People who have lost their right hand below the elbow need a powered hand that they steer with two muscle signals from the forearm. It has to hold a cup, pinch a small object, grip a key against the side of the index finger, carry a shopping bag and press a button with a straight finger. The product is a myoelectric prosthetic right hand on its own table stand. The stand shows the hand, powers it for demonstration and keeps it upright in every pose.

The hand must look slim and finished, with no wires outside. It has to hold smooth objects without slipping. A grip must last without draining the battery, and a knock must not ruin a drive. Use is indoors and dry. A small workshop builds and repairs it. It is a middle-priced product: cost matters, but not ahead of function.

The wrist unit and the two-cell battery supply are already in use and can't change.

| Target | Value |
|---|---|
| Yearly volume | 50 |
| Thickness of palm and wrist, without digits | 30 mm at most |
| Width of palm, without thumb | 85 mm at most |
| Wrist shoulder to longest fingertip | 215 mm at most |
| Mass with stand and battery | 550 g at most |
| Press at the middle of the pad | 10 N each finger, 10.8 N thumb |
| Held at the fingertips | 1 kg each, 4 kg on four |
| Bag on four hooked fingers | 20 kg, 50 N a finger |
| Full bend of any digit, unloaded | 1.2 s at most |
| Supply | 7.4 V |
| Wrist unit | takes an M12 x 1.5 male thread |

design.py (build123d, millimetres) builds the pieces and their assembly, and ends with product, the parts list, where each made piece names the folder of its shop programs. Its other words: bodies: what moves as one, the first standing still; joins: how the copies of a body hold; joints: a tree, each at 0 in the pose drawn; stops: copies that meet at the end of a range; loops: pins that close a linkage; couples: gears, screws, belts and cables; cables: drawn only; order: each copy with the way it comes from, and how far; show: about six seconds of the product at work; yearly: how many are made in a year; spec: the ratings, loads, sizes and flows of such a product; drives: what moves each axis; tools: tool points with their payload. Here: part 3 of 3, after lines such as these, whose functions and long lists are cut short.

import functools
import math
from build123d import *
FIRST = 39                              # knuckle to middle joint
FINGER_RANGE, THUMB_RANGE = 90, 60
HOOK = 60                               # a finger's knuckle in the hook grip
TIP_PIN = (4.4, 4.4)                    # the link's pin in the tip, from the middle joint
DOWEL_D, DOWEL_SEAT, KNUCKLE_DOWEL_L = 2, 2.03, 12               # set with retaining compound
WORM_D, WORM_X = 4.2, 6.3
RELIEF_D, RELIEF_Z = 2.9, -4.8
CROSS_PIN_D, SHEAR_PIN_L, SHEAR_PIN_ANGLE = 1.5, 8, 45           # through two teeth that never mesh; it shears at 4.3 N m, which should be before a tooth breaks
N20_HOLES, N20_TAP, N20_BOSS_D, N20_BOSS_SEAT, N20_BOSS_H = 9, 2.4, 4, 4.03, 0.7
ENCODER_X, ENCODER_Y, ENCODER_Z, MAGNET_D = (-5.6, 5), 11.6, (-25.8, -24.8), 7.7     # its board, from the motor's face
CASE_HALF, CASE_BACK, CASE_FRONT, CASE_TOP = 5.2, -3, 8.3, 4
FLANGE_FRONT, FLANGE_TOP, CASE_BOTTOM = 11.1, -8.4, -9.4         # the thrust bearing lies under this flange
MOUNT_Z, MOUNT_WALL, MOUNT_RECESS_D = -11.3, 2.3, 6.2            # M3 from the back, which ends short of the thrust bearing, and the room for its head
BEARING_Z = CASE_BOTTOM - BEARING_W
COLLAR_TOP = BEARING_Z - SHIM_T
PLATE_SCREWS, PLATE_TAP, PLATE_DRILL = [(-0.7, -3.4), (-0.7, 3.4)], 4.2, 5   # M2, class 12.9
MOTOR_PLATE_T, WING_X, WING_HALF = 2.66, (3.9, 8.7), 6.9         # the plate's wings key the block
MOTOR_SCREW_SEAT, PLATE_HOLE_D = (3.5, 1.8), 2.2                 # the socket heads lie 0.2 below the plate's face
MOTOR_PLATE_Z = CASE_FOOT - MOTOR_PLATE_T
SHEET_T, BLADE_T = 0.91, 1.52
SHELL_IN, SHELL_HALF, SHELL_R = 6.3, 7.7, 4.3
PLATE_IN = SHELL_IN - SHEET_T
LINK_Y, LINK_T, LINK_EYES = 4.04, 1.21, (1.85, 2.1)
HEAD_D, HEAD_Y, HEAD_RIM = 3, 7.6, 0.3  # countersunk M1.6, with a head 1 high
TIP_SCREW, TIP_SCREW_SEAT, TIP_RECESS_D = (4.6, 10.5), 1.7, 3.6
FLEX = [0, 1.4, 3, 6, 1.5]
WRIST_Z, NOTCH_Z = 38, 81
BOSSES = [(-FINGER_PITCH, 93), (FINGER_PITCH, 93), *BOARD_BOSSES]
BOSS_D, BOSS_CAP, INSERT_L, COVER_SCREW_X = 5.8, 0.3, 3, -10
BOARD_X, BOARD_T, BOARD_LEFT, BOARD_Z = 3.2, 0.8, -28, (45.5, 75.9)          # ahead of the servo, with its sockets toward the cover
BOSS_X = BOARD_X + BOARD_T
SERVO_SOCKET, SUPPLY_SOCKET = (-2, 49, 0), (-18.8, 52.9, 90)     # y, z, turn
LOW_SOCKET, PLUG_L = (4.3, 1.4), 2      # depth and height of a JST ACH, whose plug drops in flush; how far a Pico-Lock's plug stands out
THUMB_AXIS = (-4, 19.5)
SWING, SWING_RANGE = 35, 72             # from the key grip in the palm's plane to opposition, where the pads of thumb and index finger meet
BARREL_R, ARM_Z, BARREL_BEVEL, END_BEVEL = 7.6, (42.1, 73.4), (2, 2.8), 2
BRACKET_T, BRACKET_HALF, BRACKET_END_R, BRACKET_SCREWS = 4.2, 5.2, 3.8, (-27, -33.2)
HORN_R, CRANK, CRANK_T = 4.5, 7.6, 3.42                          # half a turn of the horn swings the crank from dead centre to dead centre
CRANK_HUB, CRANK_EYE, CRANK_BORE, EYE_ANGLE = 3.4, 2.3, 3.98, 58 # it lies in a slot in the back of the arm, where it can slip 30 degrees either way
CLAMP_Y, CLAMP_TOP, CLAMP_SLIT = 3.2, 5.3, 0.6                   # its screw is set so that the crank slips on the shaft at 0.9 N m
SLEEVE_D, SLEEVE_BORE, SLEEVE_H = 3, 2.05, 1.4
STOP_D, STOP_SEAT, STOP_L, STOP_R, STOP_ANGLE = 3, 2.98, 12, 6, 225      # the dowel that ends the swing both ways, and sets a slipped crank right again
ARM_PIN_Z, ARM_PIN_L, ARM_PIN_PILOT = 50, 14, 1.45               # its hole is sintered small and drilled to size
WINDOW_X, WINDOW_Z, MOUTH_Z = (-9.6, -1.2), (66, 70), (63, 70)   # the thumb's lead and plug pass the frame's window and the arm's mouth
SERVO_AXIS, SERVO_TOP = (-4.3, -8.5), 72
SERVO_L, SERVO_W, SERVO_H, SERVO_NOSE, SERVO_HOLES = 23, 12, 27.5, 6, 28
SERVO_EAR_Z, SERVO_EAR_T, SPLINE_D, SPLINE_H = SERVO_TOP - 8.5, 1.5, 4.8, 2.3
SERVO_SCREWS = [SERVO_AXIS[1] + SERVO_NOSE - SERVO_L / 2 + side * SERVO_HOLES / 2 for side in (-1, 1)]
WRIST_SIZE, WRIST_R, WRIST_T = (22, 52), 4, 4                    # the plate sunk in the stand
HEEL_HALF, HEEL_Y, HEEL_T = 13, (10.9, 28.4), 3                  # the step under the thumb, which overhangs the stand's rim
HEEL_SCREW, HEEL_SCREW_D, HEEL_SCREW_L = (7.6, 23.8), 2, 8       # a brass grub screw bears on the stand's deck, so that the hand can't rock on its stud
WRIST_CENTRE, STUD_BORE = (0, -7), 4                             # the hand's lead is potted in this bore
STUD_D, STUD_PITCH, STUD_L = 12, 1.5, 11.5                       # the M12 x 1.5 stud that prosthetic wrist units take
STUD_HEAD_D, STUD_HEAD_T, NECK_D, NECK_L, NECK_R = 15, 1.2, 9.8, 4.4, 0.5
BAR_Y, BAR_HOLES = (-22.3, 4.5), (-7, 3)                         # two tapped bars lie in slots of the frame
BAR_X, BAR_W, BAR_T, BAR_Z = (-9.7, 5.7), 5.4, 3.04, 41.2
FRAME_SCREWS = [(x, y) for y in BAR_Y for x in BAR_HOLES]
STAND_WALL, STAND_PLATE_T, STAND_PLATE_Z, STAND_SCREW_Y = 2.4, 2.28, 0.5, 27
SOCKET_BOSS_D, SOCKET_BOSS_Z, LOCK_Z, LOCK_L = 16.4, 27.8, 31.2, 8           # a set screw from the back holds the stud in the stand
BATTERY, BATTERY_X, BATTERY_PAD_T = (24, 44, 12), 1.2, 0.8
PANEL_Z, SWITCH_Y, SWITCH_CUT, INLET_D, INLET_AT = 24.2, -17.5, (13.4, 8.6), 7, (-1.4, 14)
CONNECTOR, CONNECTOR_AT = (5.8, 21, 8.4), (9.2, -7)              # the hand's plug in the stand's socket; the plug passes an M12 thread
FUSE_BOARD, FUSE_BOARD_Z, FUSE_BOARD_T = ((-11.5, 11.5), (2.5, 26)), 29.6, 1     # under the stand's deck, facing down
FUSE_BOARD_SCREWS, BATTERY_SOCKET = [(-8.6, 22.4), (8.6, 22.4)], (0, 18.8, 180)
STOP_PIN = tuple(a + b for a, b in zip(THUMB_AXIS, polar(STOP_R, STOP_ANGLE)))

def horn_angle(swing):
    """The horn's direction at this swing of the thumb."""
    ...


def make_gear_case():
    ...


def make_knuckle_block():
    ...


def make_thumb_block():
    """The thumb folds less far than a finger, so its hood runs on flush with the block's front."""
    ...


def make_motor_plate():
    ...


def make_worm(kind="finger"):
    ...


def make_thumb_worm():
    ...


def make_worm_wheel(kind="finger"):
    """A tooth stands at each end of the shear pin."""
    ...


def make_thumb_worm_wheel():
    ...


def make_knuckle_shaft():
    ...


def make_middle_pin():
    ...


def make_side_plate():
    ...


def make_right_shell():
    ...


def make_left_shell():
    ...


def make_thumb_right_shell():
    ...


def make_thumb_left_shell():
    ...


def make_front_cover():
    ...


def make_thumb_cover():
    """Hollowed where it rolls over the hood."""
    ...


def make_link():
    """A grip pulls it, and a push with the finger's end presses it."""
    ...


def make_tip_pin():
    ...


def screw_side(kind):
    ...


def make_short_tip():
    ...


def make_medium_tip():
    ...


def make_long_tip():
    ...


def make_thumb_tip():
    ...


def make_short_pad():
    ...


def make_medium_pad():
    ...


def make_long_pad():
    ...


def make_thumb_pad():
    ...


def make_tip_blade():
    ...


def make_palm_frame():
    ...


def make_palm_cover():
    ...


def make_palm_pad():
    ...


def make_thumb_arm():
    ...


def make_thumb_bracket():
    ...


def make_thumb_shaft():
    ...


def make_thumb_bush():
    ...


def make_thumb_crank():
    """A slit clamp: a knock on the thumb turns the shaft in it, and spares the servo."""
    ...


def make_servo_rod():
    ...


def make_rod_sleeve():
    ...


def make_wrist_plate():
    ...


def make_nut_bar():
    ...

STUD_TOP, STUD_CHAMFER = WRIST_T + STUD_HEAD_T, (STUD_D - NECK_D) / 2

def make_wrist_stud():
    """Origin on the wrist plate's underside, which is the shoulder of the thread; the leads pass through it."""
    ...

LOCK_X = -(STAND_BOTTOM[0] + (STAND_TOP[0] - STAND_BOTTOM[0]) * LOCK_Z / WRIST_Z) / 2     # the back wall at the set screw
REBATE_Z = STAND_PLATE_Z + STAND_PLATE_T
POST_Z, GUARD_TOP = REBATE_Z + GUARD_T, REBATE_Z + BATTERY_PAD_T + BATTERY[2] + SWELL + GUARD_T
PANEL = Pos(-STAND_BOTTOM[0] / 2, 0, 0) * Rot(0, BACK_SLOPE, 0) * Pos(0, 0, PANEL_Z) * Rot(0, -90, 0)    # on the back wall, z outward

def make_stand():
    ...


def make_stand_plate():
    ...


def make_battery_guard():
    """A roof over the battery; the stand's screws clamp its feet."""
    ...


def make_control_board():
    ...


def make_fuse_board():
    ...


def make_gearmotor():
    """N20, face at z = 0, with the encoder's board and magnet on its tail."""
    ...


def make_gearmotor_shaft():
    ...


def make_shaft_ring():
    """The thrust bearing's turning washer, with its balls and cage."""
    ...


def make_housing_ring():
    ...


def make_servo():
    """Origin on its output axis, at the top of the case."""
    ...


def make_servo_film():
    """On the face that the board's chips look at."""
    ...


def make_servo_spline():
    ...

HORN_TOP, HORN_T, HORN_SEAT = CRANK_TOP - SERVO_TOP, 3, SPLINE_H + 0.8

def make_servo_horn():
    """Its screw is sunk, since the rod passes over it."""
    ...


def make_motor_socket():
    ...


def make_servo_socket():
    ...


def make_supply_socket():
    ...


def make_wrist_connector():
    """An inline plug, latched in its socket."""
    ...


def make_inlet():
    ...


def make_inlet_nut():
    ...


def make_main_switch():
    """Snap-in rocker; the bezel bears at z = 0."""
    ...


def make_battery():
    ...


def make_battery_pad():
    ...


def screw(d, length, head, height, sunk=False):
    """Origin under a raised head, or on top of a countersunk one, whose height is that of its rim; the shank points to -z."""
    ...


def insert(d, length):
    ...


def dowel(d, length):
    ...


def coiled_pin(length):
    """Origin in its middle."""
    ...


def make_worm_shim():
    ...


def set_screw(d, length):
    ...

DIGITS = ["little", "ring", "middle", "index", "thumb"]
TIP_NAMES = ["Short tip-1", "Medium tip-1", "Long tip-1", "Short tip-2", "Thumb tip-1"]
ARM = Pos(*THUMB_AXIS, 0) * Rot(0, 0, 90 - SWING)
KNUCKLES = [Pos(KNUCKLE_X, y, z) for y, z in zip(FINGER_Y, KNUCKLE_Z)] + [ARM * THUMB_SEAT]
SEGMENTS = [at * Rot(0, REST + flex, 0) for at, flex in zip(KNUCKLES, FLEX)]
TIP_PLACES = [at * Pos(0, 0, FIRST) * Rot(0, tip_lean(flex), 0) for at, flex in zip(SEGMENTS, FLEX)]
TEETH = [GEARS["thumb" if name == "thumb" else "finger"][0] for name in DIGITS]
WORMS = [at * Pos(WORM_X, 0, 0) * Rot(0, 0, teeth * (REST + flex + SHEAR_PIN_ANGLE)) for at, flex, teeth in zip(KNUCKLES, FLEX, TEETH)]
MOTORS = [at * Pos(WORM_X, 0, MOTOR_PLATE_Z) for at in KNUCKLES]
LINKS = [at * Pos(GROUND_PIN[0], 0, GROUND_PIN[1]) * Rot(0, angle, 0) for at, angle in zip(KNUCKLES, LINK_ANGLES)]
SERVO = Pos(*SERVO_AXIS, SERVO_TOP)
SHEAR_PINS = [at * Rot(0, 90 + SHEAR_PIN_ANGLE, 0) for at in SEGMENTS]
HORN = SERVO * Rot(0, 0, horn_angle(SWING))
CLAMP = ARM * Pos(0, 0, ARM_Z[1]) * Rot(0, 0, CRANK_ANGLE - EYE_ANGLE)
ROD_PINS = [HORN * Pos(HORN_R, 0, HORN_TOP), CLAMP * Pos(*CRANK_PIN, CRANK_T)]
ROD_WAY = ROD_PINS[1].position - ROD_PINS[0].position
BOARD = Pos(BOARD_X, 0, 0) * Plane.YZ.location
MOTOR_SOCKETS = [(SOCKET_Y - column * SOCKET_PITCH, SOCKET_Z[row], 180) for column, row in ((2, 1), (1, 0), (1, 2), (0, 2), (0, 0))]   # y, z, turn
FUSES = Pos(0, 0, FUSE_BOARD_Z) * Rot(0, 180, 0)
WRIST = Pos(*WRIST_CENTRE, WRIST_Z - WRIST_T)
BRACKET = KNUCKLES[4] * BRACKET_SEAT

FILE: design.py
UP, DOWN, FRONT, BACK, LEFT, RIGHT = (0, 0, 1), (0, 0, -1), (1, 0, 0), (-1, 0, 0), (0, -1, 0), (0, 1, 0)


def on_edge(y):
    """Stands a flat piece in a digit's side view, with its upper face toward -y and its underside at y."""
    return Pos(0, y, 0) * Rot(90, 0, 0)


def facing(way, x, y, z):
    """At a point, with the piece's z along way."""
    return Plane((x, y, z), z_dir=way).location


def on_board(y, z, turn):
    return BOARD * Pos(y, z, BOARD_T) * Rot(0, 0, turn)


if __name__ == "__main__":
    case, block, motor_plate, worm, wheel = make_gear_case(), make_knuckle_block(), make_motor_plate(), make_worm(), make_worm_wheel()
    shaft, pin, plate, link, blade = make_knuckle_shaft(), make_middle_pin(), make_side_plate(), make_link(), make_tip_blade()
    right, left, cover, short, short_pad = make_right_shell(), make_left_shell(), make_front_cover(), make_short_tip(), make_short_pad()
    motor, motor_shaft, shaft_ring, housing_ring = make_gearmotor(), make_gearmotor_shaft(), make_shaft_ring(), make_housing_ring()
    bush, sleeve, motor_socket, supply_socket, tip_pin, shim = make_thumb_bush(), make_rod_sleeve(), make_motor_socket(), make_supply_socket(), make_tip_pin(), make_worm_shim()
    sunk_screw, plate_screw, small_screw, shear_pin = screw(1.6, 4, HEAD_D, HEAD_RIM, True), screw(2, 6, 3.8, 2), screw(1.6, 3, 3.2, 1.3), coiled_pin(SHEAR_PIN_L)
    cover_screw, pan_screw, cap_screw, knuckle_screw = screw(2, 16, 4.48, 0, True), screw(2, 4, 4, 1.6), screw(2, 4, 3.8, 2), screw(3, 6, 5.7, 1.65)
    frame_screw, stand_screw, arm_screw, motor_screw = screw(3, 10, 6.72, 0, True), screw(3, 8, 6.72, 0, True), screw(2.5, 8, 5.6, 0, True), screw(1.6, 3, 3, 1.6)
    small_insert, short_insert, large_insert, knuckle_dowel, nut_bar = insert(2, INSERT_L), insert(2.5, INSERT_L), insert(3, 4), dowel(DOWEL_D, KNUCKLE_DOWEL_L), make_nut_bar()
    assembly = Compound(children=[
        Location() * make_stand(),  # Stand-1
        Pos(0, 0, STAND_PLATE_Z) * make_stand_plate(),  # Stand plate-1
        Pos(BATTERY_X, 0, REBATE_Z) * make_battery_pad(),  # Battery pad-1
        Pos(BATTERY_X, 0, REBATE_Z + BATTERY_PAD_T) * make_battery(),  # Battery-1
        Location() * make_battery_guard(),  # Battery guard-1
        PANEL * Pos(0, SWITCH_Y, 0) * make_main_switch(),  # Main switch-1
        PANEL * Pos(*INLET_AT, 0) * make_inlet(),  # Inlet-1
        PANEL * Pos(*INLET_AT, -STAND_WALL - 2.02) * make_inlet_nut(),  # Inlet nut-1
        *[facing(DOWN, 0, side * STAND_SCREW_Y, POST_Z) * large_insert for side in (-1, 1)],  # Stand insert
        *[facing(DOWN, 0, side * STAND_SCREW_Y, STAND_PLATE_Z) * stand_screw for side in (-1, 1)],  # Stand screw
        facing(BACK, LOCK_X + 0.5, WRIST_CENTRE[1], LOCK_Z) * large_insert,  # Lock insert-1
        facing(BACK, WRIST_CENTRE[0] - NECK_D / 2 - LOCK_L, WRIST_CENTRE[1], LOCK_Z) * set_screw(3, LOCK_L),  # Lock screw-1
        FUSES * make_fuse_board(),  # Fuse board-1
        FUSES * Pos(*BATTERY_SOCKET[:2], FUSE_BOARD_T) * Rot(0, 0, BATTERY_SOCKET[2]) * supply_socket,  # Battery socket-1
        *[FUSES * Pos(x, y, 0) * small_insert for x, y in FUSE_BOARD_SCREWS],  # Board insert
        *[FUSES * Pos(x, y, FUSE_BOARD_T) * pan_screw for x, y in FUSE_BOARD_SCREWS],  # Board screw
        Pos(0, 0, WRIST_Z - WRIST_T) * make_wrist_plate(),  # Wrist plate-1
        WRIST * make_wrist_stud(),  # Wrist stud-1
        Pos(*CONNECTOR_AT, GUARD_TOP) * make_wrist_connector(),  # Wrist connector-1
        Pos(*HEEL_SCREW, WRIST_Z - WRIST_T + HEEL_SCREW_L) * set_screw(HEEL_SCREW_D, HEEL_SCREW_L),  # Heel screw-1
        Pos(*STOP_PIN, WRIST_Z - WRIST_T) * dowel(STOP_D, STOP_L),  # Stop dowel-1
        *[facing(DOWN, x, y, WRIST_Z - WRIST_T) * frame_screw for x, y in FRAME_SCREWS],  # Frame screw
        *[Pos(0, y, BAR_Z) * nut_bar for y in BAR_Y],  # Nut bar
        Location() * make_palm_frame(),  # Palm frame-1
        Location() * make_palm_cover(),  # Palm cover-1
        Location() * make_palm_pad(),  # Palm pad-1
        *[facing(BACK, BOSS_X, y, z) * small_insert for y, z in BOSSES],  # Cover insert
        *[facing(BACK, COVER_SCREW_X, y, z) * cover_screw for y, z in BOSSES],  # Cover screw
        BOARD * make_control_board(),  # Control board-1
        *[on_board(*place) * motor_socket for place in MOTOR_SOCKETS],  # Motor socket
        on_board(*SERVO_SOCKET) * make_servo_socket(),  # Servo socket-1
        on_board(*SUPPLY_SOCKET) * supply_socket,  # Supply socket-1
        SERVO * make_servo(),  # Servo-1
        SERVO * make_servo_film(),  # Servo film-1
        HORN * make_servo_spline(),  # Servo spline-1
        HORN * make_servo_horn(),  # Servo horn-1
        HORN * Pos(0, 0, HORN_SEAT) * pan_screw,  # Horn screw-1
        *[Pos(SERVO_AXIS[0], y, SERVO_EAR_Z) * small_insert for y in SERVO_SCREWS],  # Servo insert
        *[Pos(SERVO_AXIS[0], y, SERVO_EAR_Z + SERVO_EAR_T) * cap_screw for y in SERVO_SCREWS],  # Servo screw
        Plane(ROD_PINS[0].position + Vector(0, 0, 0.1), x_dir=ROD_WAY, z_dir=UP).location * make_servo_rod(),  # Servo rod-1
        *[at * sleeve for at in ROD_PINS],  # Rod sleeve
        *[at * Pos(0, 0, SLEEVE_H) * cap_screw for at in ROD_PINS],  # Rod screw
        *[facing(way, *THUMB_AXIS, z) * bush for way, z in ((DOWN, WRIST_Z + HEEL_T), (UP, NOTCH_Z))],  # Thumb bush
        ARM * make_thumb_arm(),  # Thumb arm-1
        ARM * make_thumb_shaft(),  # Thumb shaft-1
        ARM * facing(RIGHT, 0, 0, ARM_PIN_Z) * coiled_pin(ARM_PIN_L),  # Arm pin-1
        CLAMP * make_thumb_crank(),  # Thumb crank-1
        CLAMP * facing(BACK, -CRANK_HUB, CLAMP_Y, CRANK_T / 2) * screw(1.6, 6, 3, 1.6),  # Clamp screw-1
        BRACKET * make_thumb_bracket(),  # Thumb bracket-1
        *[BRACKET * Pos(z, 0, 0) * short_insert for z in BRACKET_SCREWS],  # Bracket insert
        *[BRACKET * Pos(z, 0, BRACKET_T) * arm_screw for z in BRACKET_SCREWS],  # Arm screw
        *[at * facing(BACK, CASE_BACK - MOUNT_WALL, 0, MOUNT_Z) * knuckle_screw for at in KNUCKLES],  # Knuckle screw
        *[at * case for at in KNUCKLES],  # Gear case
        *[at * block for at in KNUCKLES[:4]],  # Knuckle block
        KNUCKLES[4] * make_thumb_block(),  # Thumb block-1
        *[at * Pos(0, 0, MOTOR_PLATE_Z) * motor_plate for at in KNUCKLES],  # Motor plate
        *[at * facing(DOWN, x, y, MOTOR_PLATE_Z) * plate_screw for at in KNUCKLES for x, y in PLATE_SCREWS],  # Plate screw
        *[at * motor for at in MOTORS[:4]],  # Finger gearmotor
        MOTORS[4] * motor,  # Thumb gearmotor-1
        *[at * Pos(0, 0, MOTOR_PLATE_Z) * motor_shaft for at in WORMS[:4]],  # Finger gearmotor shaft
        WORMS[4] * Pos(0, 0, MOTOR_PLATE_Z) * motor_shaft,  # Thumb gearmotor shaft-1
        *[at * Pos(0, side * N20_HOLES / 2, MOTOR_PLATE_T - MOTOR_SCREW_SEAT[1]) * motor_screw for at in MOTORS for side in (-1, 1)],  # Motor screw
        WORMS[4] * make_thumb_worm(),  # Thumb worm-1
        *[at * worm for at in WORMS[:4]],  # Worm
        *[at * Pos(0, 0, COLLAR_TOP) * shim for at in WORMS],  # Worm shim
        *[at * Pos(0, 0, BEARING_Z) * shaft_ring for at in WORMS],  # Bearing shaft ring
        *[at * Pos(0, 0, BEARING_Z) * housing_ring for at in WORMS],  # Bearing housing ring
        SEGMENTS[4] * Rot(-90, 0, 0) * make_thumb_worm_wheel(),  # Thumb worm wheel-1
        *[at * Rot(-90, 0, 0) * wheel for at in SEGMENTS[:4]],  # Worm wheel
        *[at * Rot(-90, 0, 0) * shaft for at in SEGMENTS],  # Knuckle shaft
        *[at * shear_pin for at in SHEAR_PINS],  # Shear pin
        *[at * on_edge(y) * plate for at in SEGMENTS for y in (-PLATE_IN, SHELL_IN)],  # Side plate
        *[at * Pos(0, 0, FIRST) * Rot(-90, 0, 0) * pin for at in SEGMENTS],  # Middle pin
        *[at * right for at in SEGMENTS[:4]],  # Right shell
        *[at * left for at in SEGMENTS[:4]],  # Left shell
        *[at * cover for at in SEGMENTS[:4]],  # Front cover
        SEGMENTS[4] * make_thumb_right_shell(),  # Thumb right shell-1
        SEGMENTS[4] * make_thumb_left_shell(),  # Thumb left shell-1
        SEGMENTS[4] * make_thumb_cover(),  # Thumb cover-1
        *[at * facing((0, side, 0), 0, side * HEAD_Y, 0) * sunk_screw for at in SEGMENTS for side in (-1, 1)],  # Shaft screw
        *[at * facing((0, side, 0), 0, side * HEAD_Y, FIRST) * sunk_screw for at in SEGMENTS for side in (-1, 1)],  # Pin screw
        *[at * facing(LEFT, 0, KNUCKLE_DOWEL_L / 2, 0) * knuckle_dowel for at in LINKS],  # Knuckle dowel
        *[at * on_edge(LINK_Y + LINK_T) * link for at in LINKS],  # Link
        *[at * facing(RIGHT, TIP_PIN[0], 0, TIP_PIN[1]) * tip_pin for at in TIP_PLACES],  # Tip pin
        *[at * on_edge(BLADE_T / 2) * blade for at in TIP_PLACES],  # Tip blade
        *[at * facing((0, screw_side(n), 0), TIP_SCREW[0], screw_side(n) * TIP_SCREW_SEAT, TIP_SCREW[1]) * small_screw for n, at in zip(DIGITS, TIP_PLACES)],  # Tip screw
        *[TIP_PLACES[k] * short for k in (0, 3)],  # Short tip
        *[TIP_PLACES[k] * short_pad for k in (0, 3)],  # Short pad
        TIP_PLACES[1] * make_medium_tip(),  # Medium tip-1
        TIP_PLACES[1] * make_medium_pad(),  # Medium pad-1
        TIP_PLACES[2] * make_long_tip(),  # Long tip-1
        TIP_PLACES[2] * make_long_pad(),  # Long pad-1
        TIP_PLACES[4] * make_thumb_tip(),  # Thumb tip-1
        TIP_PLACES[4] * make_thumb_pad(),  # Thumb pad-1
    ])


# ---------------------------------------------------------------- product
def spot(at, *point):
    return [round(v, 4) for v in (at * Pos(*point)).position]


def heading(at, way):
    return [round(v, 6) for v in (at * Pos(*way)).position - at.position]


def put(names, at=None, way=None, travel=15):
    names = [names] if isinstance(names, str) else names
    return {"put": names, "from": heading(at or Location(), way), "travel": travel} if way else {"put": names}


def copies(name, first, last):
    return [f"{name}-{k}" for k in range(first, last + 1)]


def digit(k):
    """What one digit adds to the product."""
    name, n, at, segment, end = DIGITS[k], k + 1, KNUCKLES[k], SEGMENTS[k], TIP_PLACES[k]
    thumb = name == "thumb"
    base = "thumb arm" if thumb else "palm"
    one = lambda piece: f"{piece}-{n}"
    two = lambda piece: copies(piece, 2 * n - 1, 2 * n)
    motor, output = ("Thumb gearmotor-1", "Thumb gearmotor shaft-1") if thumb else (one("Finger gearmotor"), one("Finger gearmotor shaft"))
    block_name, cover_name = ("Thumb block-1", "Thumb cover-1") if thumb else (one("Knuckle block"), one("Front cover"))
    worm_name, wheel_name = ("Thumb worm-1", "Thumb worm wheel-1") if thumb else (one("Worm"), one("Worm wheel"))
    right_name, left_name = ("Thumb right shell-1", "Thumb left shell-1") if thumb else (one("Right shell"), one("Left shell"))
    tip_name, pad_name = TIP_NAMES[k], TIP_NAMES[k].replace("tip", "pad")
    shell_screws, axis = two("Shaft screw") + two("Pin screw"), heading(at, RIGHT)
    travel = THUMB_RANGE if thumb else FINGER_RANGE
    return {
        "fixed": [one("Gear case"), block_name, one("Motor plate"), *two("Plate screw"), motor, *two("Motor screw"), one("Bearing housing ring"), one("Knuckle dowel")],
        "bodies": {f"{name} first": [wheel_name, one("Knuckle shaft"), one("Shear pin"), *two("Side plate"), one("Middle pin"), right_name, left_name, cover_name, *shell_screws],
                   f"{name} tip": [tip_name, pad_name, one("Tip blade"), one("Tip pin"), one("Tip screw")],
                   f"{name} link": [one("Link")],
                   f"{name} worm": [worm_name, output, one("Worm shim"), one("Bearing shaft ring")]},
        # the glue is retaining compound; every screw of a digit goes in with a weak thread-locker
        "joins": [[one("Bearing shaft ring"), worm_name, "glue"], [one("Shear pin"), wheel_name, "press"], [one("Shear pin"), one("Knuckle shaft"), "press"],
                  *[[plate, one("Knuckle shaft"), "press"] for plate in two("Side plate")],
                  [one("Knuckle dowel"), one("Gear case"), "glue"], [one("Tip pin"), one("Tip blade"), "glue"], [one("Tip pin"), tip_name, "glue"],
                  [pad_name, tip_name, "overmould"]],
        "joints": [{"name": name, "type": "hinge", "on": base, "moves": f"{name} first", "at": spot(at, 0, 0, 0), "axis": axis, "range": [-FLEX[k], travel - FLEX[k]]},
                   {"name": f"{name} middle joint", "type": "hinge", "on": f"{name} first", "moves": f"{name} tip", "at": spot(end, 0, 0, 0), "axis": axis},
                   {"name": f"{name} link", "type": "hinge", "on": base, "moves": f"{name} link", "at": spot(LINKS[k], 0, LINK_Y + LINK_T / 2, 0), "axis": axis},
                   {"name": f"{name} worm", "type": "hinge", "on": base, "moves": f"{name} worm", "at": spot(at, WORM_X, 0, (CASE_BOTTOM + RELIEF_Z) / 2), "axis": heading(at, UP)}],
        "loops": [{"between": [f"{name} link", f"{name} tip"], "at": spot(end, TIP_PIN[0], LINK_Y + LINK_T / 2, TIP_PIN[1]), "axis": axis}],
        "couples": [{"follows": f"{name} worm", "drive": name, "ratio": TEETH[k], "between": [worm_name, wheel_name]}],
        # the controller finds its zero at low current on the knuckle's dowel; at 90 degrees the pads of finger and palm meet
        # a grip takes half a second at that limit, and then the worm holds it without current; the controller holds any worm that its encoder sees creep
        "drives": [{"joint": name, "by": [motor, output], "rated": 0.59 if thumb else 0.46, "peak": 1.24 if thumb else 1.2, "speed": 60 if thumb else 77.6}],
        "tools": [{"on": pad_name, "at": spot(end, 8, 0, 28), "payload_kg": 1}],      # 4 kg on four fingertips
        "order": [
            {"group": f"{name} tip", "steps": [put(tip_name), put(pad_name, end, FRONT, 25), put(one("Tip blade"), end, FRONT), put(one("Middle pin"), end, LEFT),
                                               put(one("Tip pin"), end, RIGHT), put(one("Tip screw"), end, (0, screw_side(name), 0))]},
            {"group": f"{name} worm", "steps": [put(worm_name), put(one("Worm shim"), at, UP, 20), put([one("Bearing shaft ring"), one("Bearing housing ring")], at, UP, 20)]},
            {"group": f"{name} motor", "steps": [put([motor, output]), put(one("Motor plate"), at, UP), put(two("Motor screw"), at, UP)]},
            {"group": name, "steps": [
                put(one("Gear case")), put(block_name, at, FRONT, 20), put(f"@{name} worm", at, DOWN, 30), put(f"@{name} motor", at, DOWN, 18),
                {"put": two("Plate screw"), "path": [heading(at, (0, 0, -6.5)), heading(at, (-10, 0, 0))]},
                put(wheel_name, at, BACK), put(one("Knuckle shaft"), at, LEFT), put(one("Shear pin"), SHEAR_PINS[k], DOWN), put(one("Knuckle dowel"), at, RIGHT),
                put(two("Side plate")[0], at, LEFT), put(f"@{name} tip", at, RIGHT, 20), put(one("Link"), at, RIGHT), put(cover_name, at, RIGHT, 20),
                put(two("Side plate")[1], at, RIGHT), put(left_name, at, LEFT), put(right_name, at, RIGHT),
                put(shell_screws[::2], at, LEFT), put(shell_screws[1::2], at, RIGHT)]}],
    }


def made(material, finish):
    return {"material": material, "finish": finish}


def tapped(d, pitch, start, end, male=False):
    return {"male": male, "d": d, "pitch": pitch, "from": list(start), "to": list(end)}


def gearmotor(ratio):
    name = f"N20 geared DC motor 6 V 1.6 A, {ratio}:1, shaft 3 x 10, with Hall encoder 10.6 x 11.6 on soldered leads"
    holes = [tapped(1.6, 0.35, (0, y, 0), (0, y, -N20_TAP)) for y in (-N20_HOLES / 2, N20_HOLES / 2)]
    return {"bought": name, "finish": "steel", "material": "steel", "grams": 10.5, "threads": holes}, {"bought": name, "finish": "steel", "material": "steel", "grams": 0.5}


def flush_screw(length):
    return {"bought": f"countersunk hexalobular screw ISO 14581 M1.6x{length}, A2", "finish": "stainless steel", "material": "stainless steel 304", "grams": 0.07,
            "threads": [tapped(1.6, 0.35, (0, 0, -1), (0, 0, -length), male=True)]}


def spring_pin(length):
    return {"bought": f"coiled spring pin, heavy, ISO 8748 1.5x{length}", "finish": "steel", "material": "spring steel", "grams": round(0.011 * length, 2)}


NYLON, SILICONE, BRONZE = made("PA12", "black plastic"), made("silicone", "white plastic"), made("phosphor bronze", "bronze")
DARK_STEEL, HARD_STEEL = made("stainless steel 304", "blackened steel"), made("stainless steel 420", "stainless steel")
SPRING_STEEL, PLATED_STEEL, LAMINATE = made("stainless spring steel 301", "blackened steel"), made("alloy steel 42CrMo4", "nickel"), made("FR4", "green plastic")
MADE = {
    "Stand": made("PA12", "black paint"), "Stand plate": made("mild steel S235", "zinc steel"), "Wrist plate": made("aluminium 6061-T6", "black anodised"),
    "Battery guard": NYLON, "Nut bar": made("mild steel S235", "zinc steel"),
    "Wrist stud": PLATED_STEEL, "Palm frame": NYLON, "Palm cover": made("PA12", "white plastic"), "Palm pad": SILICONE, "Control board": LAMINATE, "Fuse board": LAMINATE,
    "Thumb arm": NYLON, "Thumb bracket": made("aluminium 6061-T6", "black anodised"), "Thumb shaft": HARD_STEEL, "Thumb bush": BRONZE,
    "Thumb crank": DARK_STEEL, "Servo rod": DARK_STEEL, "Rod sleeve": BRONZE,
    "Gear case": made("brass C360", "brass"), "Knuckle block": NYLON, "Thumb block": NYLON, "Motor plate": PLATED_STEEL,
    "Worm": HARD_STEEL, "Thumb worm": HARD_STEEL,
    **{name: made("case-hardening steel 16MnCr5", "blackened steel") for name in ("Worm wheel", "Thumb worm wheel")}, "Knuckle shaft": made("alloy steel 42CrMo4", "blackened steel"), "Middle pin": BRONZE,
    "Side plate": SPRING_STEEL, "Link": SPRING_STEEL, "Tip blade": DARK_STEEL, "Tip pin": PLATED_STEEL, "Right shell": NYLON, "Left shell": NYLON, "Front cover": NYLON,
    "Thumb right shell": NYLON, "Thumb left shell": NYLON, "Thumb cover": NYLON,
    **{f"{size} tip": NYLON for size in ("Short", "Medium", "Long", "Thumb")}, **{f"{size} pad": SILICONE for size in ("Short", "Medium", "Long", "Thumb")}}
STOCK = {
    "Stand insert": "INSERT M3x4", "Lock insert": "INSERT M3x4", "Bracket insert": "INSERT M2.5x3",
    "Cover insert": "INSERT M2x3", "Servo insert": "INSERT M2x3", "Board insert": "INSERT M2x3",
    "Stand screw": "ISO10642 M3x8", "Lock screw": "ISO4026 M3x8", "Frame screw": "ISO10642 M3x10", "Cover screw": "ISO10642 M2x16", "Servo screw": "ISO4762 M2x4",
    "Horn screw": "ISO7045 M2x4", "Clamp screw": "ISO4762 M1.6x6", "Rod screw": "ISO4762 M2x4", "Arm screw": "ISO10642 M2.5x8",
    "Knuckle screw": "ISO7380 M3x6", "Plate screw": "ISO4762 M2x6", "Tip screw": "ISO7045 M1.6x3", "Motor screw": "ISO4762 M1.6x3", "Board screw": "ISO7045 M2x4",
    "Knuckle dowel": "ISO2338 2x12", "Stop dowel": "ISO2338 3x12"}
SERVO_NAME, BEARING_NAME = "steel-gear micro servo 7.4 V 2.1 A 0.68 N m, ball bearings, 23 x 12 x 27.5", "thrust ball bearing F5-10M 5x10x4, stainless"
PICO_LOCK = {"bought": "Molex Pico-Lock 4-way socket with keyed plug, 6.5 A", "finish": "black plastic", "material": "PA6", "grams": 0.4}
UNITS = {
    **dict(zip(("Finger gearmotor", "Finger gearmotor shaft"), gearmotor(150))), **dict(zip(("Thumb gearmotor", "Thumb gearmotor shaft"), gearmotor(250))),
    "Bearing shaft ring": {"bought": BEARING_NAME, "finish": "steel", "material": "stainless steel 420", "grams": 0.8},
    "Bearing housing ring": {"bought": BEARING_NAME, "finish": "steel", "material": "stainless steel 420", "grams": 0.4},
    "Servo": {"bought": SERVO_NAME, "finish": "dark grey plastic", "material": "aluminium", "grams": 18.5},
    "Servo spline": {"bought": SERVO_NAME, "finish": "steel", "material": "steel", "grams": 0.5, "threads": [tapped(2, 0.4, (0, 0, SPLINE_H), (0, 0, -2))]},
    "Servo horn": {"bought": "aluminium servo horn, 21-tooth spline, M2 at 4.5 mm", "finish": "aluminium", "material": "aluminium", "grams": 0.4,
                   "threads": [tapped(2, 0.4, (HORN_R, 0, HORN_TOP), (HORN_R, 0, HORN_TOP - HORN_T))]},
    "Shaft screw": flush_screw(4), "Pin screw": {**flush_screw(4), "finish": "blackened steel"},
    "Heel screw": {"bought": f"ISO4026 M{HEEL_SCREW_D}x{HEEL_SCREW_L}", "finish": "brass", "material": "brass"},
    "Shear pin": spring_pin(SHEAR_PIN_L), "Arm pin": spring_pin(ARM_PIN_L),
    "Worm shim": {"bought": "shim washer 5x8x0.2", "finish": "steel", "material": "steel", "grams": 0.05},
    "Motor socket": {"bought": "JST ACH 6-way socket with keyed plug, 2 A", "finish": "beige plastic", "material": "PA6", "grams": 0.2},
    "Servo socket": {"bought": "JST ACH 3-way socket with keyed plug, 2 A", "finish": "beige plastic", "material": "PA6", "grams": 0.1},
    "Servo film": {"bought": "self-adhesive polyester insulating film 0.1 mm, 21 x 24.5", "finish": "yellow plastic", "material": "PET", "grams": 0.07},
    "Supply socket": PICO_LOCK, "Battery socket": PICO_LOCK,
    "Wrist connector": {"bought": "inline plug and socket, 2 x 2-way, 2.5 mm pitch, keyed and latching, 6.5 A", "finish": "black plastic", "material": "PA6", "grams": 1.1},
    "Inlet": {"bought": "panel socket 6-way 1.5 A, M7, for electrodes and charger", "finish": "nickel", "material": "brass", "grams": 2,
              "threads": [tapped(INLET_D, 0.5, (0, 0, 0), (0, 0, -6), male=True)]},
    "Inlet nut": {"bought": "panel nut M7x0.5", "finish": "nickel", "material": "brass", "grams": 0.5, "threads": [tapped(INLET_D, 0.5, (0, 0, 0), (0, 0, 2))]},
    "Main switch": {"bought": "snap-in rocker switch 10 x 15, 6 A", "finish": "black plastic", "material": "PA6", "grams": 2},
    "Battery pad": {"bought": "double-sided foam tape 0.8 mm, 24 x 44", "finish": "black foam", "material": "foam", "grams": 0.2},
    "Battery": {"bought": "lithium-polymer battery 2S 7.4 V 400 mAh 25C with balancing protection board, thermistor and plug", "finish": "blue plastic", "material": "lithium cell", "grams": 24}}

FIVE = [digit(k) for k in range(len(DIGITS))]
gathered = lambda word: [item for one in FIVE for item in one[word]]
ARM_COPIES = ["Thumb arm-1", "Thumb shaft-1", "Thumb crank-1", "Clamp screw-1", "Arm pin-1", *copies("Bracket insert", 1, 2), "Thumb bracket-1",
              *copies("Arm screw", 1, 2), "Knuckle screw-5", "Rod sleeve-2", "Rod screw-2", *FIVE[4]["fixed"]]
SOCKETS = [*copies("Motor socket", 1, 5), "Servo socket-1", "Supply socket-1"]
INSERTS = {"Stand-1": [*copies("Stand insert", 1, 2), *copies("Board insert", 1, 2), "Lock insert-1"], "Palm frame-1": copies("Servo insert", 1, 2),
           "Palm cover-1": copies("Cover insert", 1, 4), "Thumb arm-1": copies("Bracket insert", 1, 2)}
PLUG_X, LEAD_X = BOSS_X + 0.8, BOSS_X + 1.05                     # where the wires leave a low plug, and the middle of their room over the board
MOTOR_LEADS = [("red", -1), ("grey", 0), ("black", 1)]           # the motor's pair, and the encoder's four-way ribbon between
SUPPLY_LEADS = [("red", -1), ("black", 0), ("grey", 1)]
WIRE_PITCH = 1.3
FINGER_WAYS = [[((-20.4, 77), (-0.1, -1))], [((-19.2, 83), (0, -1)), ((-19.2, 72.6), (0, -1))],
               [((-1.4, 85.9), (-0.5, -1)), ((-7.5, 81.8), (-1, -0.1))], [((6, 85.2), (-1, 0))]]      # (y, z) and direction, ahead of the ribs
# the fuse board's holes for leads (x, y): to and from the switch, the wrist's plus, minus and signals, the inlet
LEAD_HOLES = {"fused": (-7.2, 4.8), "switched": (-2.4, 4.8), "red": (2.4, 4.8), "black": (7.2, 4.8), "grey": (9.2, 9), "inlet": (9.2, 15.4)}


def cable(d, colour, *points):
    """Points are (place, direction), on the palm unless a body is named first."""
    return {"d": d, "finish": f"{colour} plastic", "through": [[*(p[:1] if len(p) == 3 else ["palm"]), list(p[-2]), list(p[-1])] for p in points]}


def finger_lead(k, colour, off):
    """From the edge of the encoder's board down the open front of the palm."""
    side, (plug_y, mouth, _) = -1 if k else 1, MOTOR_SOCKETS[k]
    x, (_, y, z) = LEAD_X + 0.7 * off, spot(MOTORS[k], 0, side * ENCODER_Y / 2, sum(ENCODER_Z) / 2)
    return cable(0.7, colour, ((x, y, z), (0, side, 0)), *[((x, *at), (0, *way)) for at, way in FINGER_WAYS[k]], ((PLUG_X, plug_y + 1.2 * off, mouth), DOWN))


def on_arm(point, way):
    return "thumb arm", spot(ARM, *point), heading(ARM, way)


def thumb_lead(colour, off):
    """It leaves the arm beside the shaft and lies loose in a bow, which gives the 4 mm that the swing takes."""
    (plug_y, mouth, _), z = MOTOR_SOCKETS[4], sum(WINDOW_Z) / 2 + 0.4 + 0.8 * off
    return cable(0.7, colour, ("thumb arm", spot(MOTORS[4], ENCODER_X[1], 0.9 * off, sum(ENCODER_Z) / 2), heading(MOTORS[4], FRONT)),
                 on_arm((5.2, -3 - 0.8 * off, z - 4.6), (-0.4, -0.1, 1)), on_arm((0.5, -3.6, z - 1), (-1, 0, 0.2)),
                 ((-4.5, -1.2, z), FRONT), ((2.4, 3.8, z), FRONT), ((LEAD_X, 1, z), LEFT), ((PLUG_X, plug_y - 1.2 * off, mouth), DOWN))


def to_board(name):
    return (*LEAD_HOLES[name], FUSE_BOARD_Z - FUSE_BOARD_T), UP


def hand_lead(colour, off):
    """From the control board through the stud to its plug, which turns freely while the hand is screwed on."""
    (x, y), z, end = WRIST_CENTRE, GUARD_TOP + 0.8, CONNECTOR_AT[1] - CONNECTOR[1] / 2
    across_bore, r = WIRE_PITCH * off, CONNECTOR_AT[0] / 2 - WIRE_PITCH * off
    return cable(1.2, colour, ((LEAD_X, SUPPLY_SOCKET[0] + PLUG_L, SUPPLY_SOCKET[1] - 1 + 2 * off), RIGHT), ((LEAD_X, -9.4 + across_bore, 46.8 + 0.6 * off), DOWN),
                 ((LEAD_X / 2, y - 1.2 + across_bore, 43 + 0.3 * off), (-1, 0.5, -0.5)),
                 *[(spot(WRIST, across_bore * share, across_bore * (1 - share), height), DOWN) for share, height in ((0, STUD_TOP), (1, -STUD_L))],
                 ((x + across_bore, y - 4, z), LEFT), ((x + across_bore, end - 0.5, z), LEFT), ((x + across_bore + r, end - 0.5 - r, z + 1), (1, 0, 0.1)),
                 ((CONNECTOR_AT[0] - across_bore, end, GUARD_TOP + CONNECTOR[0] / 2), RIGHT))


def wrist_lead(colour, off):
    """From the socket to the fuse board, in a loop that lets it be drawn out of the open stand."""
    x, z, r = CONNECTOR_AT[0] + WIRE_PITCH * off, GUARD_TOP + 2, 5.2 + WIRE_PITCH * off
    return cable(1.2, colour, ((x, CONNECTOR_AT[1] + CONNECTOR[1] / 2, z), RIGHT), ((x, 18, z - 1), RIGHT), ((x - r, 18 + r, z - 1), BACK), ((x - 2 * r, 18, z - 1), LEFT), to_board(colour))


def battery_lead(colour, off):
    """It runs the whole length of the stand behind the guard, so that the plate and the battery can be laid aside while plugged in."""
    step = WIRE_PITCH * off
    return cable(1.2, colour, ((-5.5, -BATTERY[1] / 2, 9 + step), LEFT), ((-9.2, -25.8, 9 + step), BACK), ((-12.9, -22, 9 + step), RIGHT), ((-12.9, 20, 9 + step), RIGHT),
                 ((-9, 26.4 - 0.4 * step, 17 + step), (0.6, 0.1, 1)), ((2 * off - 1, BATTERY_SOCKET[1] + PLUG_L, FUSE_BOARD_Z - FUSE_BOARD_T - 1), LEFT))


def swing_to(swing):
    return round(horn_angle(swing) - horn_angle(SWING), 2)


product = {
    "name": "Myoelectric prosthetic hand",
    "yearly": 50,

    "pieces": {**{name: {"folder": name.lower().replace(" ", "_"), **piece} for name, piece in MADE.items()},
               **{name: {"bought": size, **({"finish": "blackened steel"} if "screw" in name else {})} for name, size in STOCK.items()}, **UNITS},
    "bodies": {"palm": ["Palm frame-1"], "thumb arm": ARM_COPIES, "horn": ["Servo spline-1", "Servo horn-1", "Horn screw-1", "Rod sleeve-1", "Rod screw-1"], "servo rod": ["Servo rod-1"],
               **{name: members for one in FIVE for name, members in one["bodies"].items()}},
    "joins": [*gathered("joins"), *[[name, "Control board-1", "solder"] for name in SOCKETS], ["Battery socket-1", "Fuse board-1", "solder"], ["Palm pad-1", "Palm cover-1", "overmould"],
              *[[name, host, "press"] for host, names in INSERTS.items() for name in names],      # knurled, and melted in with a hot tip
              ["Thumb bush-1", "Wrist plate-1", "press"], ["Thumb bush-2", "Palm frame-1", "press"], ["Wrist stud-1", "Wrist plate-1", "press"], ["Stop dowel-1", "Wrist plate-1", "press"],
              ["Servo horn-1", "Servo spline-1", "press"],       # pushed onto the 21 teeth of the spline and held by its screw
              ["Arm pin-1", "Thumb shaft-1", "press"], ["Arm pin-1", "Thumb arm-1", "press"], ["Thumb crank-1", "Thumb shaft-1", "clamp"], ["Main switch-1", "Stand-1", "snap"],
              ["Servo film-1", "Servo-1", "glue"], ["Battery pad-1", "Stand plate-1", "glue"], ["Battery-1", "Battery pad-1", "glue"]],   # the tape's own adhesive
    "joints": [{"name": "thumb swing", "type": "hinge", "on": "palm", "moves": "thumb arm", "at": [*THUMB_AXIS, sum(ARM_Z) / 2], "axis": DOWN},
               {"name": "horn", "type": "hinge", "on": "palm", "moves": "horn", "at": [*SERVO_AXIS, SERVO_TOP], "axis": UP, "range": [swing_to(0), swing_to(SWING_RANGE)]},
               {"name": "servo rod", "type": "hinge", "on": "thumb arm", "moves": "servo rod", "at": spot(ROD_PINS[1], 0, 0, SLEEVE_H / 2), "axis": DOWN},
               *gathered("joints")],
    "loops": [{"between": ["servo rod", "horn"], "at": spot(ROD_PINS[0], 0, 0, SLEEVE_H / 2), "axis": DOWN}, *gathered("loops")],
    "couples": gathered("couples"),
    "stops": [{"joint": "horn", "at": swing_to(0), "between": ["Thumb arm-1", "Stop dowel-1"]}],
    # the servo's peak is that at its 1.5 A limit; the linkage gives the thumb 1.6 times as much or more
    "drives": [{"joint": "horn", "by": ["Servo-1", "Servo spline-1"], "rated": 0.28, "peak": 0.49, "speed": 600}, *gathered("drives")],
    "tools": gathered("tools"),
    # Rails: battery 7.4 V through its plug, a 6.3 A fuse, the main switch (which stops all drives) and the wrist connector, 5 A at most with all five digits stalled;
    # 3.3 V, 80 mA from the control board's regulator; 7.4 V for the electrodes, after the switch, through a 0.1 A resettable fuse.
    # Five gearmotors: a bridge of four transistors each, over a shunt by which the controller chops it at 1.1 A (thumb 0.92 A);
    # a ribbon in the same plug feeds the Hall encoder with 3.3 V and returns its two channels.
    # Servo: 7.4 V through a transistor switch and a shunt, and a pulse line, on a three-way lead;
    # the controller switches it off above 1.5 A, while the digits grip, and whenever the thumb stands at an end of its swing.
    # Electrodes: two signals from the inlet, over the fuse board and the wrist connector to the controller's ADC.
    # Charger: 0.5 A from the inlet through a 1 A fuse and a diode, so that its contact is dead; the battery's thermistor reaches it on the same inlet.
    "cables": [
        *[finger_lead(k, colour, off) for k in range(4) for colour, off in MOTOR_LEADS],
        *[thumb_lead(colour, off) for colour, off in MOTOR_LEADS],
        cable(1, "orange", (spot(SERVO, 0, SERVO_NOSE, 3 - SERVO_H), RIGHT), ((-1.2, 0.8, 45.8), (1, 0, -0.7)), ((2.2, -0.4, 44.1), (1, -0.4, 0)),
              ((LEAD_X, SERVO_SOCKET[0], 47.3), UP), ((PLUG_X, *SERVO_SOCKET[:2]), UP)),
        *[lead(colour, off) for lead in (hand_lead, wrist_lead, battery_lead) for colour, off in SUPPLY_LEADS],
        cable(1.2, "red", (spot(PANEL, 0, SWITCH_Y + 2.9, -12), RIGHT), ((-6.2, -7, 21.4), RIGHT), ((-7.2, 0.4, 22.4), (0, 1, 0.4)), to_board("fused")),
        cable(1.2, "red", (spot(PANEL, 0, SWITCH_Y - 2.65, -13), (0.5, 1, 0)), ((-1.9, -14.6, 22.2), (-0.1, 1, 0)), ((-3.6, -7, 21.4), RIGHT), ((-2.4, 0.4, 22.4), (0, 1, 0.4)), to_board("switched")),
        cable(1.6, "white", (spot(PANEL, *INLET_AT, -9), FRONT), ((3, INLET_AT[1], 23), FRONT), to_board("inlet"))],
    # each pad is moulded on its tip or cover before assembly, and each plug is drawn in its socket
    "order": [
        *gathered("order"),
        {"group": "board", "steps": [put("Control board-1"), put(SOCKETS, way=FRONT)]},
        {"group": "servo", "steps": [put(["Servo-1", "Servo spline-1"]), put("Servo film-1", way=FRONT), put("Servo horn-1", way=UP), put("Horn screw-1", way=UP)]},
        {"group": "wrist", "steps": [put("Wrist plate-1"), put(["Thumb bush-1", "Stop dowel-1", "Wrist stud-1"], way=UP, travel=20), put("Heel screw-1", way=UP)]},
        # the clamp's screw is tightened once the shaft is in, with the thumb swung to its dowel, where a key reaches it from the palm's side
        {"group": "crank", "steps": [put("Thumb crank-1"), put("Clamp screw-1", CLAMP, BACK, 8)]},
        {"group": "arm", "steps": [
            put("Thumb arm-1"), put(copies("Bracket insert", 1, 2), BRACKET, UP),
            put("@thumb", KNUCKLES[4], UP, 28), put("Thumb bracket-1", BRACKET, UP), put([*copies("Arm screw", 1, 2), "Knuckle screw-5"], BRACKET, UP),
            put("@crank", ARM, BACK), put("Rod sleeve-2", way=UP), put("Servo rod-1", way=UP), put("Rod screw-2", way=UP)]},
        {"group": "cover", "steps": [put("Palm cover-1"), put("Palm pad-1", way=FRONT), put(copies("Cover insert", 1, 4), way=BACK)]},
        {"group": "fuse board", "steps": [put("Fuse board-1"), put("Battery socket-1", way=DOWN)]},
        {"group": "stand plate", "steps": [put("Stand plate-1"), put("Battery pad-1", way=UP), put("Battery-1", way=UP), put("Battery guard-1", way=UP, travel=20),
                                           put("Wrist connector-1", way=UP)]},
        {"group": "stand", "steps": [
            put("Stand-1"), put([*copies("Stand insert", 1, 2), *copies("Board insert", 1, 2)], way=DOWN, travel=35), put("Lock insert-1", way=BACK),
            {"put": ["@fuse board"], "path": [[0, 0, -10], [0, -8, 0], [0, 0, -25]]}, put(copies("Board screw", 1, 2), way=DOWN, travel=35),
            put("Inlet-1", PANEL, UP), {"put": ["Inlet nut-1"], "path": [heading(PANEL, (0, 0, -8)), [0, 0, -35]]}, put("Main switch-1", PANEL, UP, 20)]},
        put("Palm frame-1"), put(copies("Nut bar", 1, 2), way=FRONT, travel=20), *[{"put": [name], "path": [[0, 0, 4], [25, 0, 0]]} for name in copies("Servo insert", 1, 2)],
        {"put": ["Thumb bush-2"], "path": [[0, 0, -6], [0, 30, 0]]},
        put("@wrist", way=DOWN), put(copies("Frame screw", 1, 4), way=DOWN),
        put("@servo", way=FRONT, travel=25), *[{"put": [name], "path": [[0, 0, 4.2], [25, 0, 0]]} for name in copies("Servo screw", 1, 2)],
        put("@arm", way=ROD_WAY.normalized(), travel=60), put("Thumb shaft-1", way=DOWN, travel=60), put("Arm pin-1", ARM, RIGHT, 20),
        *[{"put": [name], "path": [[0, 0, 6], [25, 0, 0]]} for name in ("Rod sleeve-1", "Rod screw-1")],
        *[step for k in range(4) for step in (put(f"@{DIGITS[k]}", way=UP, travel=60), put(f"Knuckle screw-{k + 1}", way=BACK))],
        put("@board", way=FRONT, travel=25),            # last, so that all seven plugs lie open
        put("@cover", way=FRONT, travel=25), put(copies("Cover screw", 1, 4), way=BACK, travel=20),
        put("@stand", way=DOWN, travel=25), put("Lock screw-1", way=BACK),
        put("@stand plate", way=DOWN, travel=30), put(copies("Stand screw", 1, 2), way=DOWN)],       # the hand is plugged in through the open stand
    # the thumb grips only at the two ends of its swing
    "show": [{"move": {"little": 84, "ring": 83, "middle": 81, "index": 70, "horn": swing_to(0)}, "seconds": 1.15},
             {"move": {"thumb": 49.5}, "seconds": 0.85},                                    # key grip
             {"move": {"thumb": 0}, "seconds": 0.85},
             {"move": {"index": 79, "horn": swing_to(SWING_RANGE)}, "seconds": 0.3},
             {"move": {"thumb": 35}, "seconds": 0.6},                                       # power grip
             {"move": {"thumb": 0}, "seconds": 0.6},
             {"move": {"index": 0}, "seconds": 1.1},                                       # pointing
             {"move": {"little": 10, "ring": 10, "middle": 40.5, "index": 37.5}, "seconds": 1},
             {"move": {"thumb": 19}, "seconds": 0.35},                                      # precision grip
             {"move": {"little": 0, "ring": 0, "middle": 0, "index": 0, "thumb": 0, "horn": 0}, "seconds": 0.55}],
    "spec": {"grams": 420, "volts": 7.4, "mates": [["Wrist stud-1", "M12x1.5"]],
             "loads": [*[{"on": f"Middle pin-{k + 1}", "newtons": 50, "way": heading(at, UP), "at": spot(at * Rot(0, HOOK, 0), 0, 0, FIRST)} for k, at in enumerate(KNUCKLES[:4])],
                       *[{"on": name.replace("tip", "pad"), "newtons": 10.8 if name == TIP_NAMES[4] else 10, "way": heading(at, BACK)} for name, at in zip(TIP_NAMES, TIP_PLACES)]]},
}
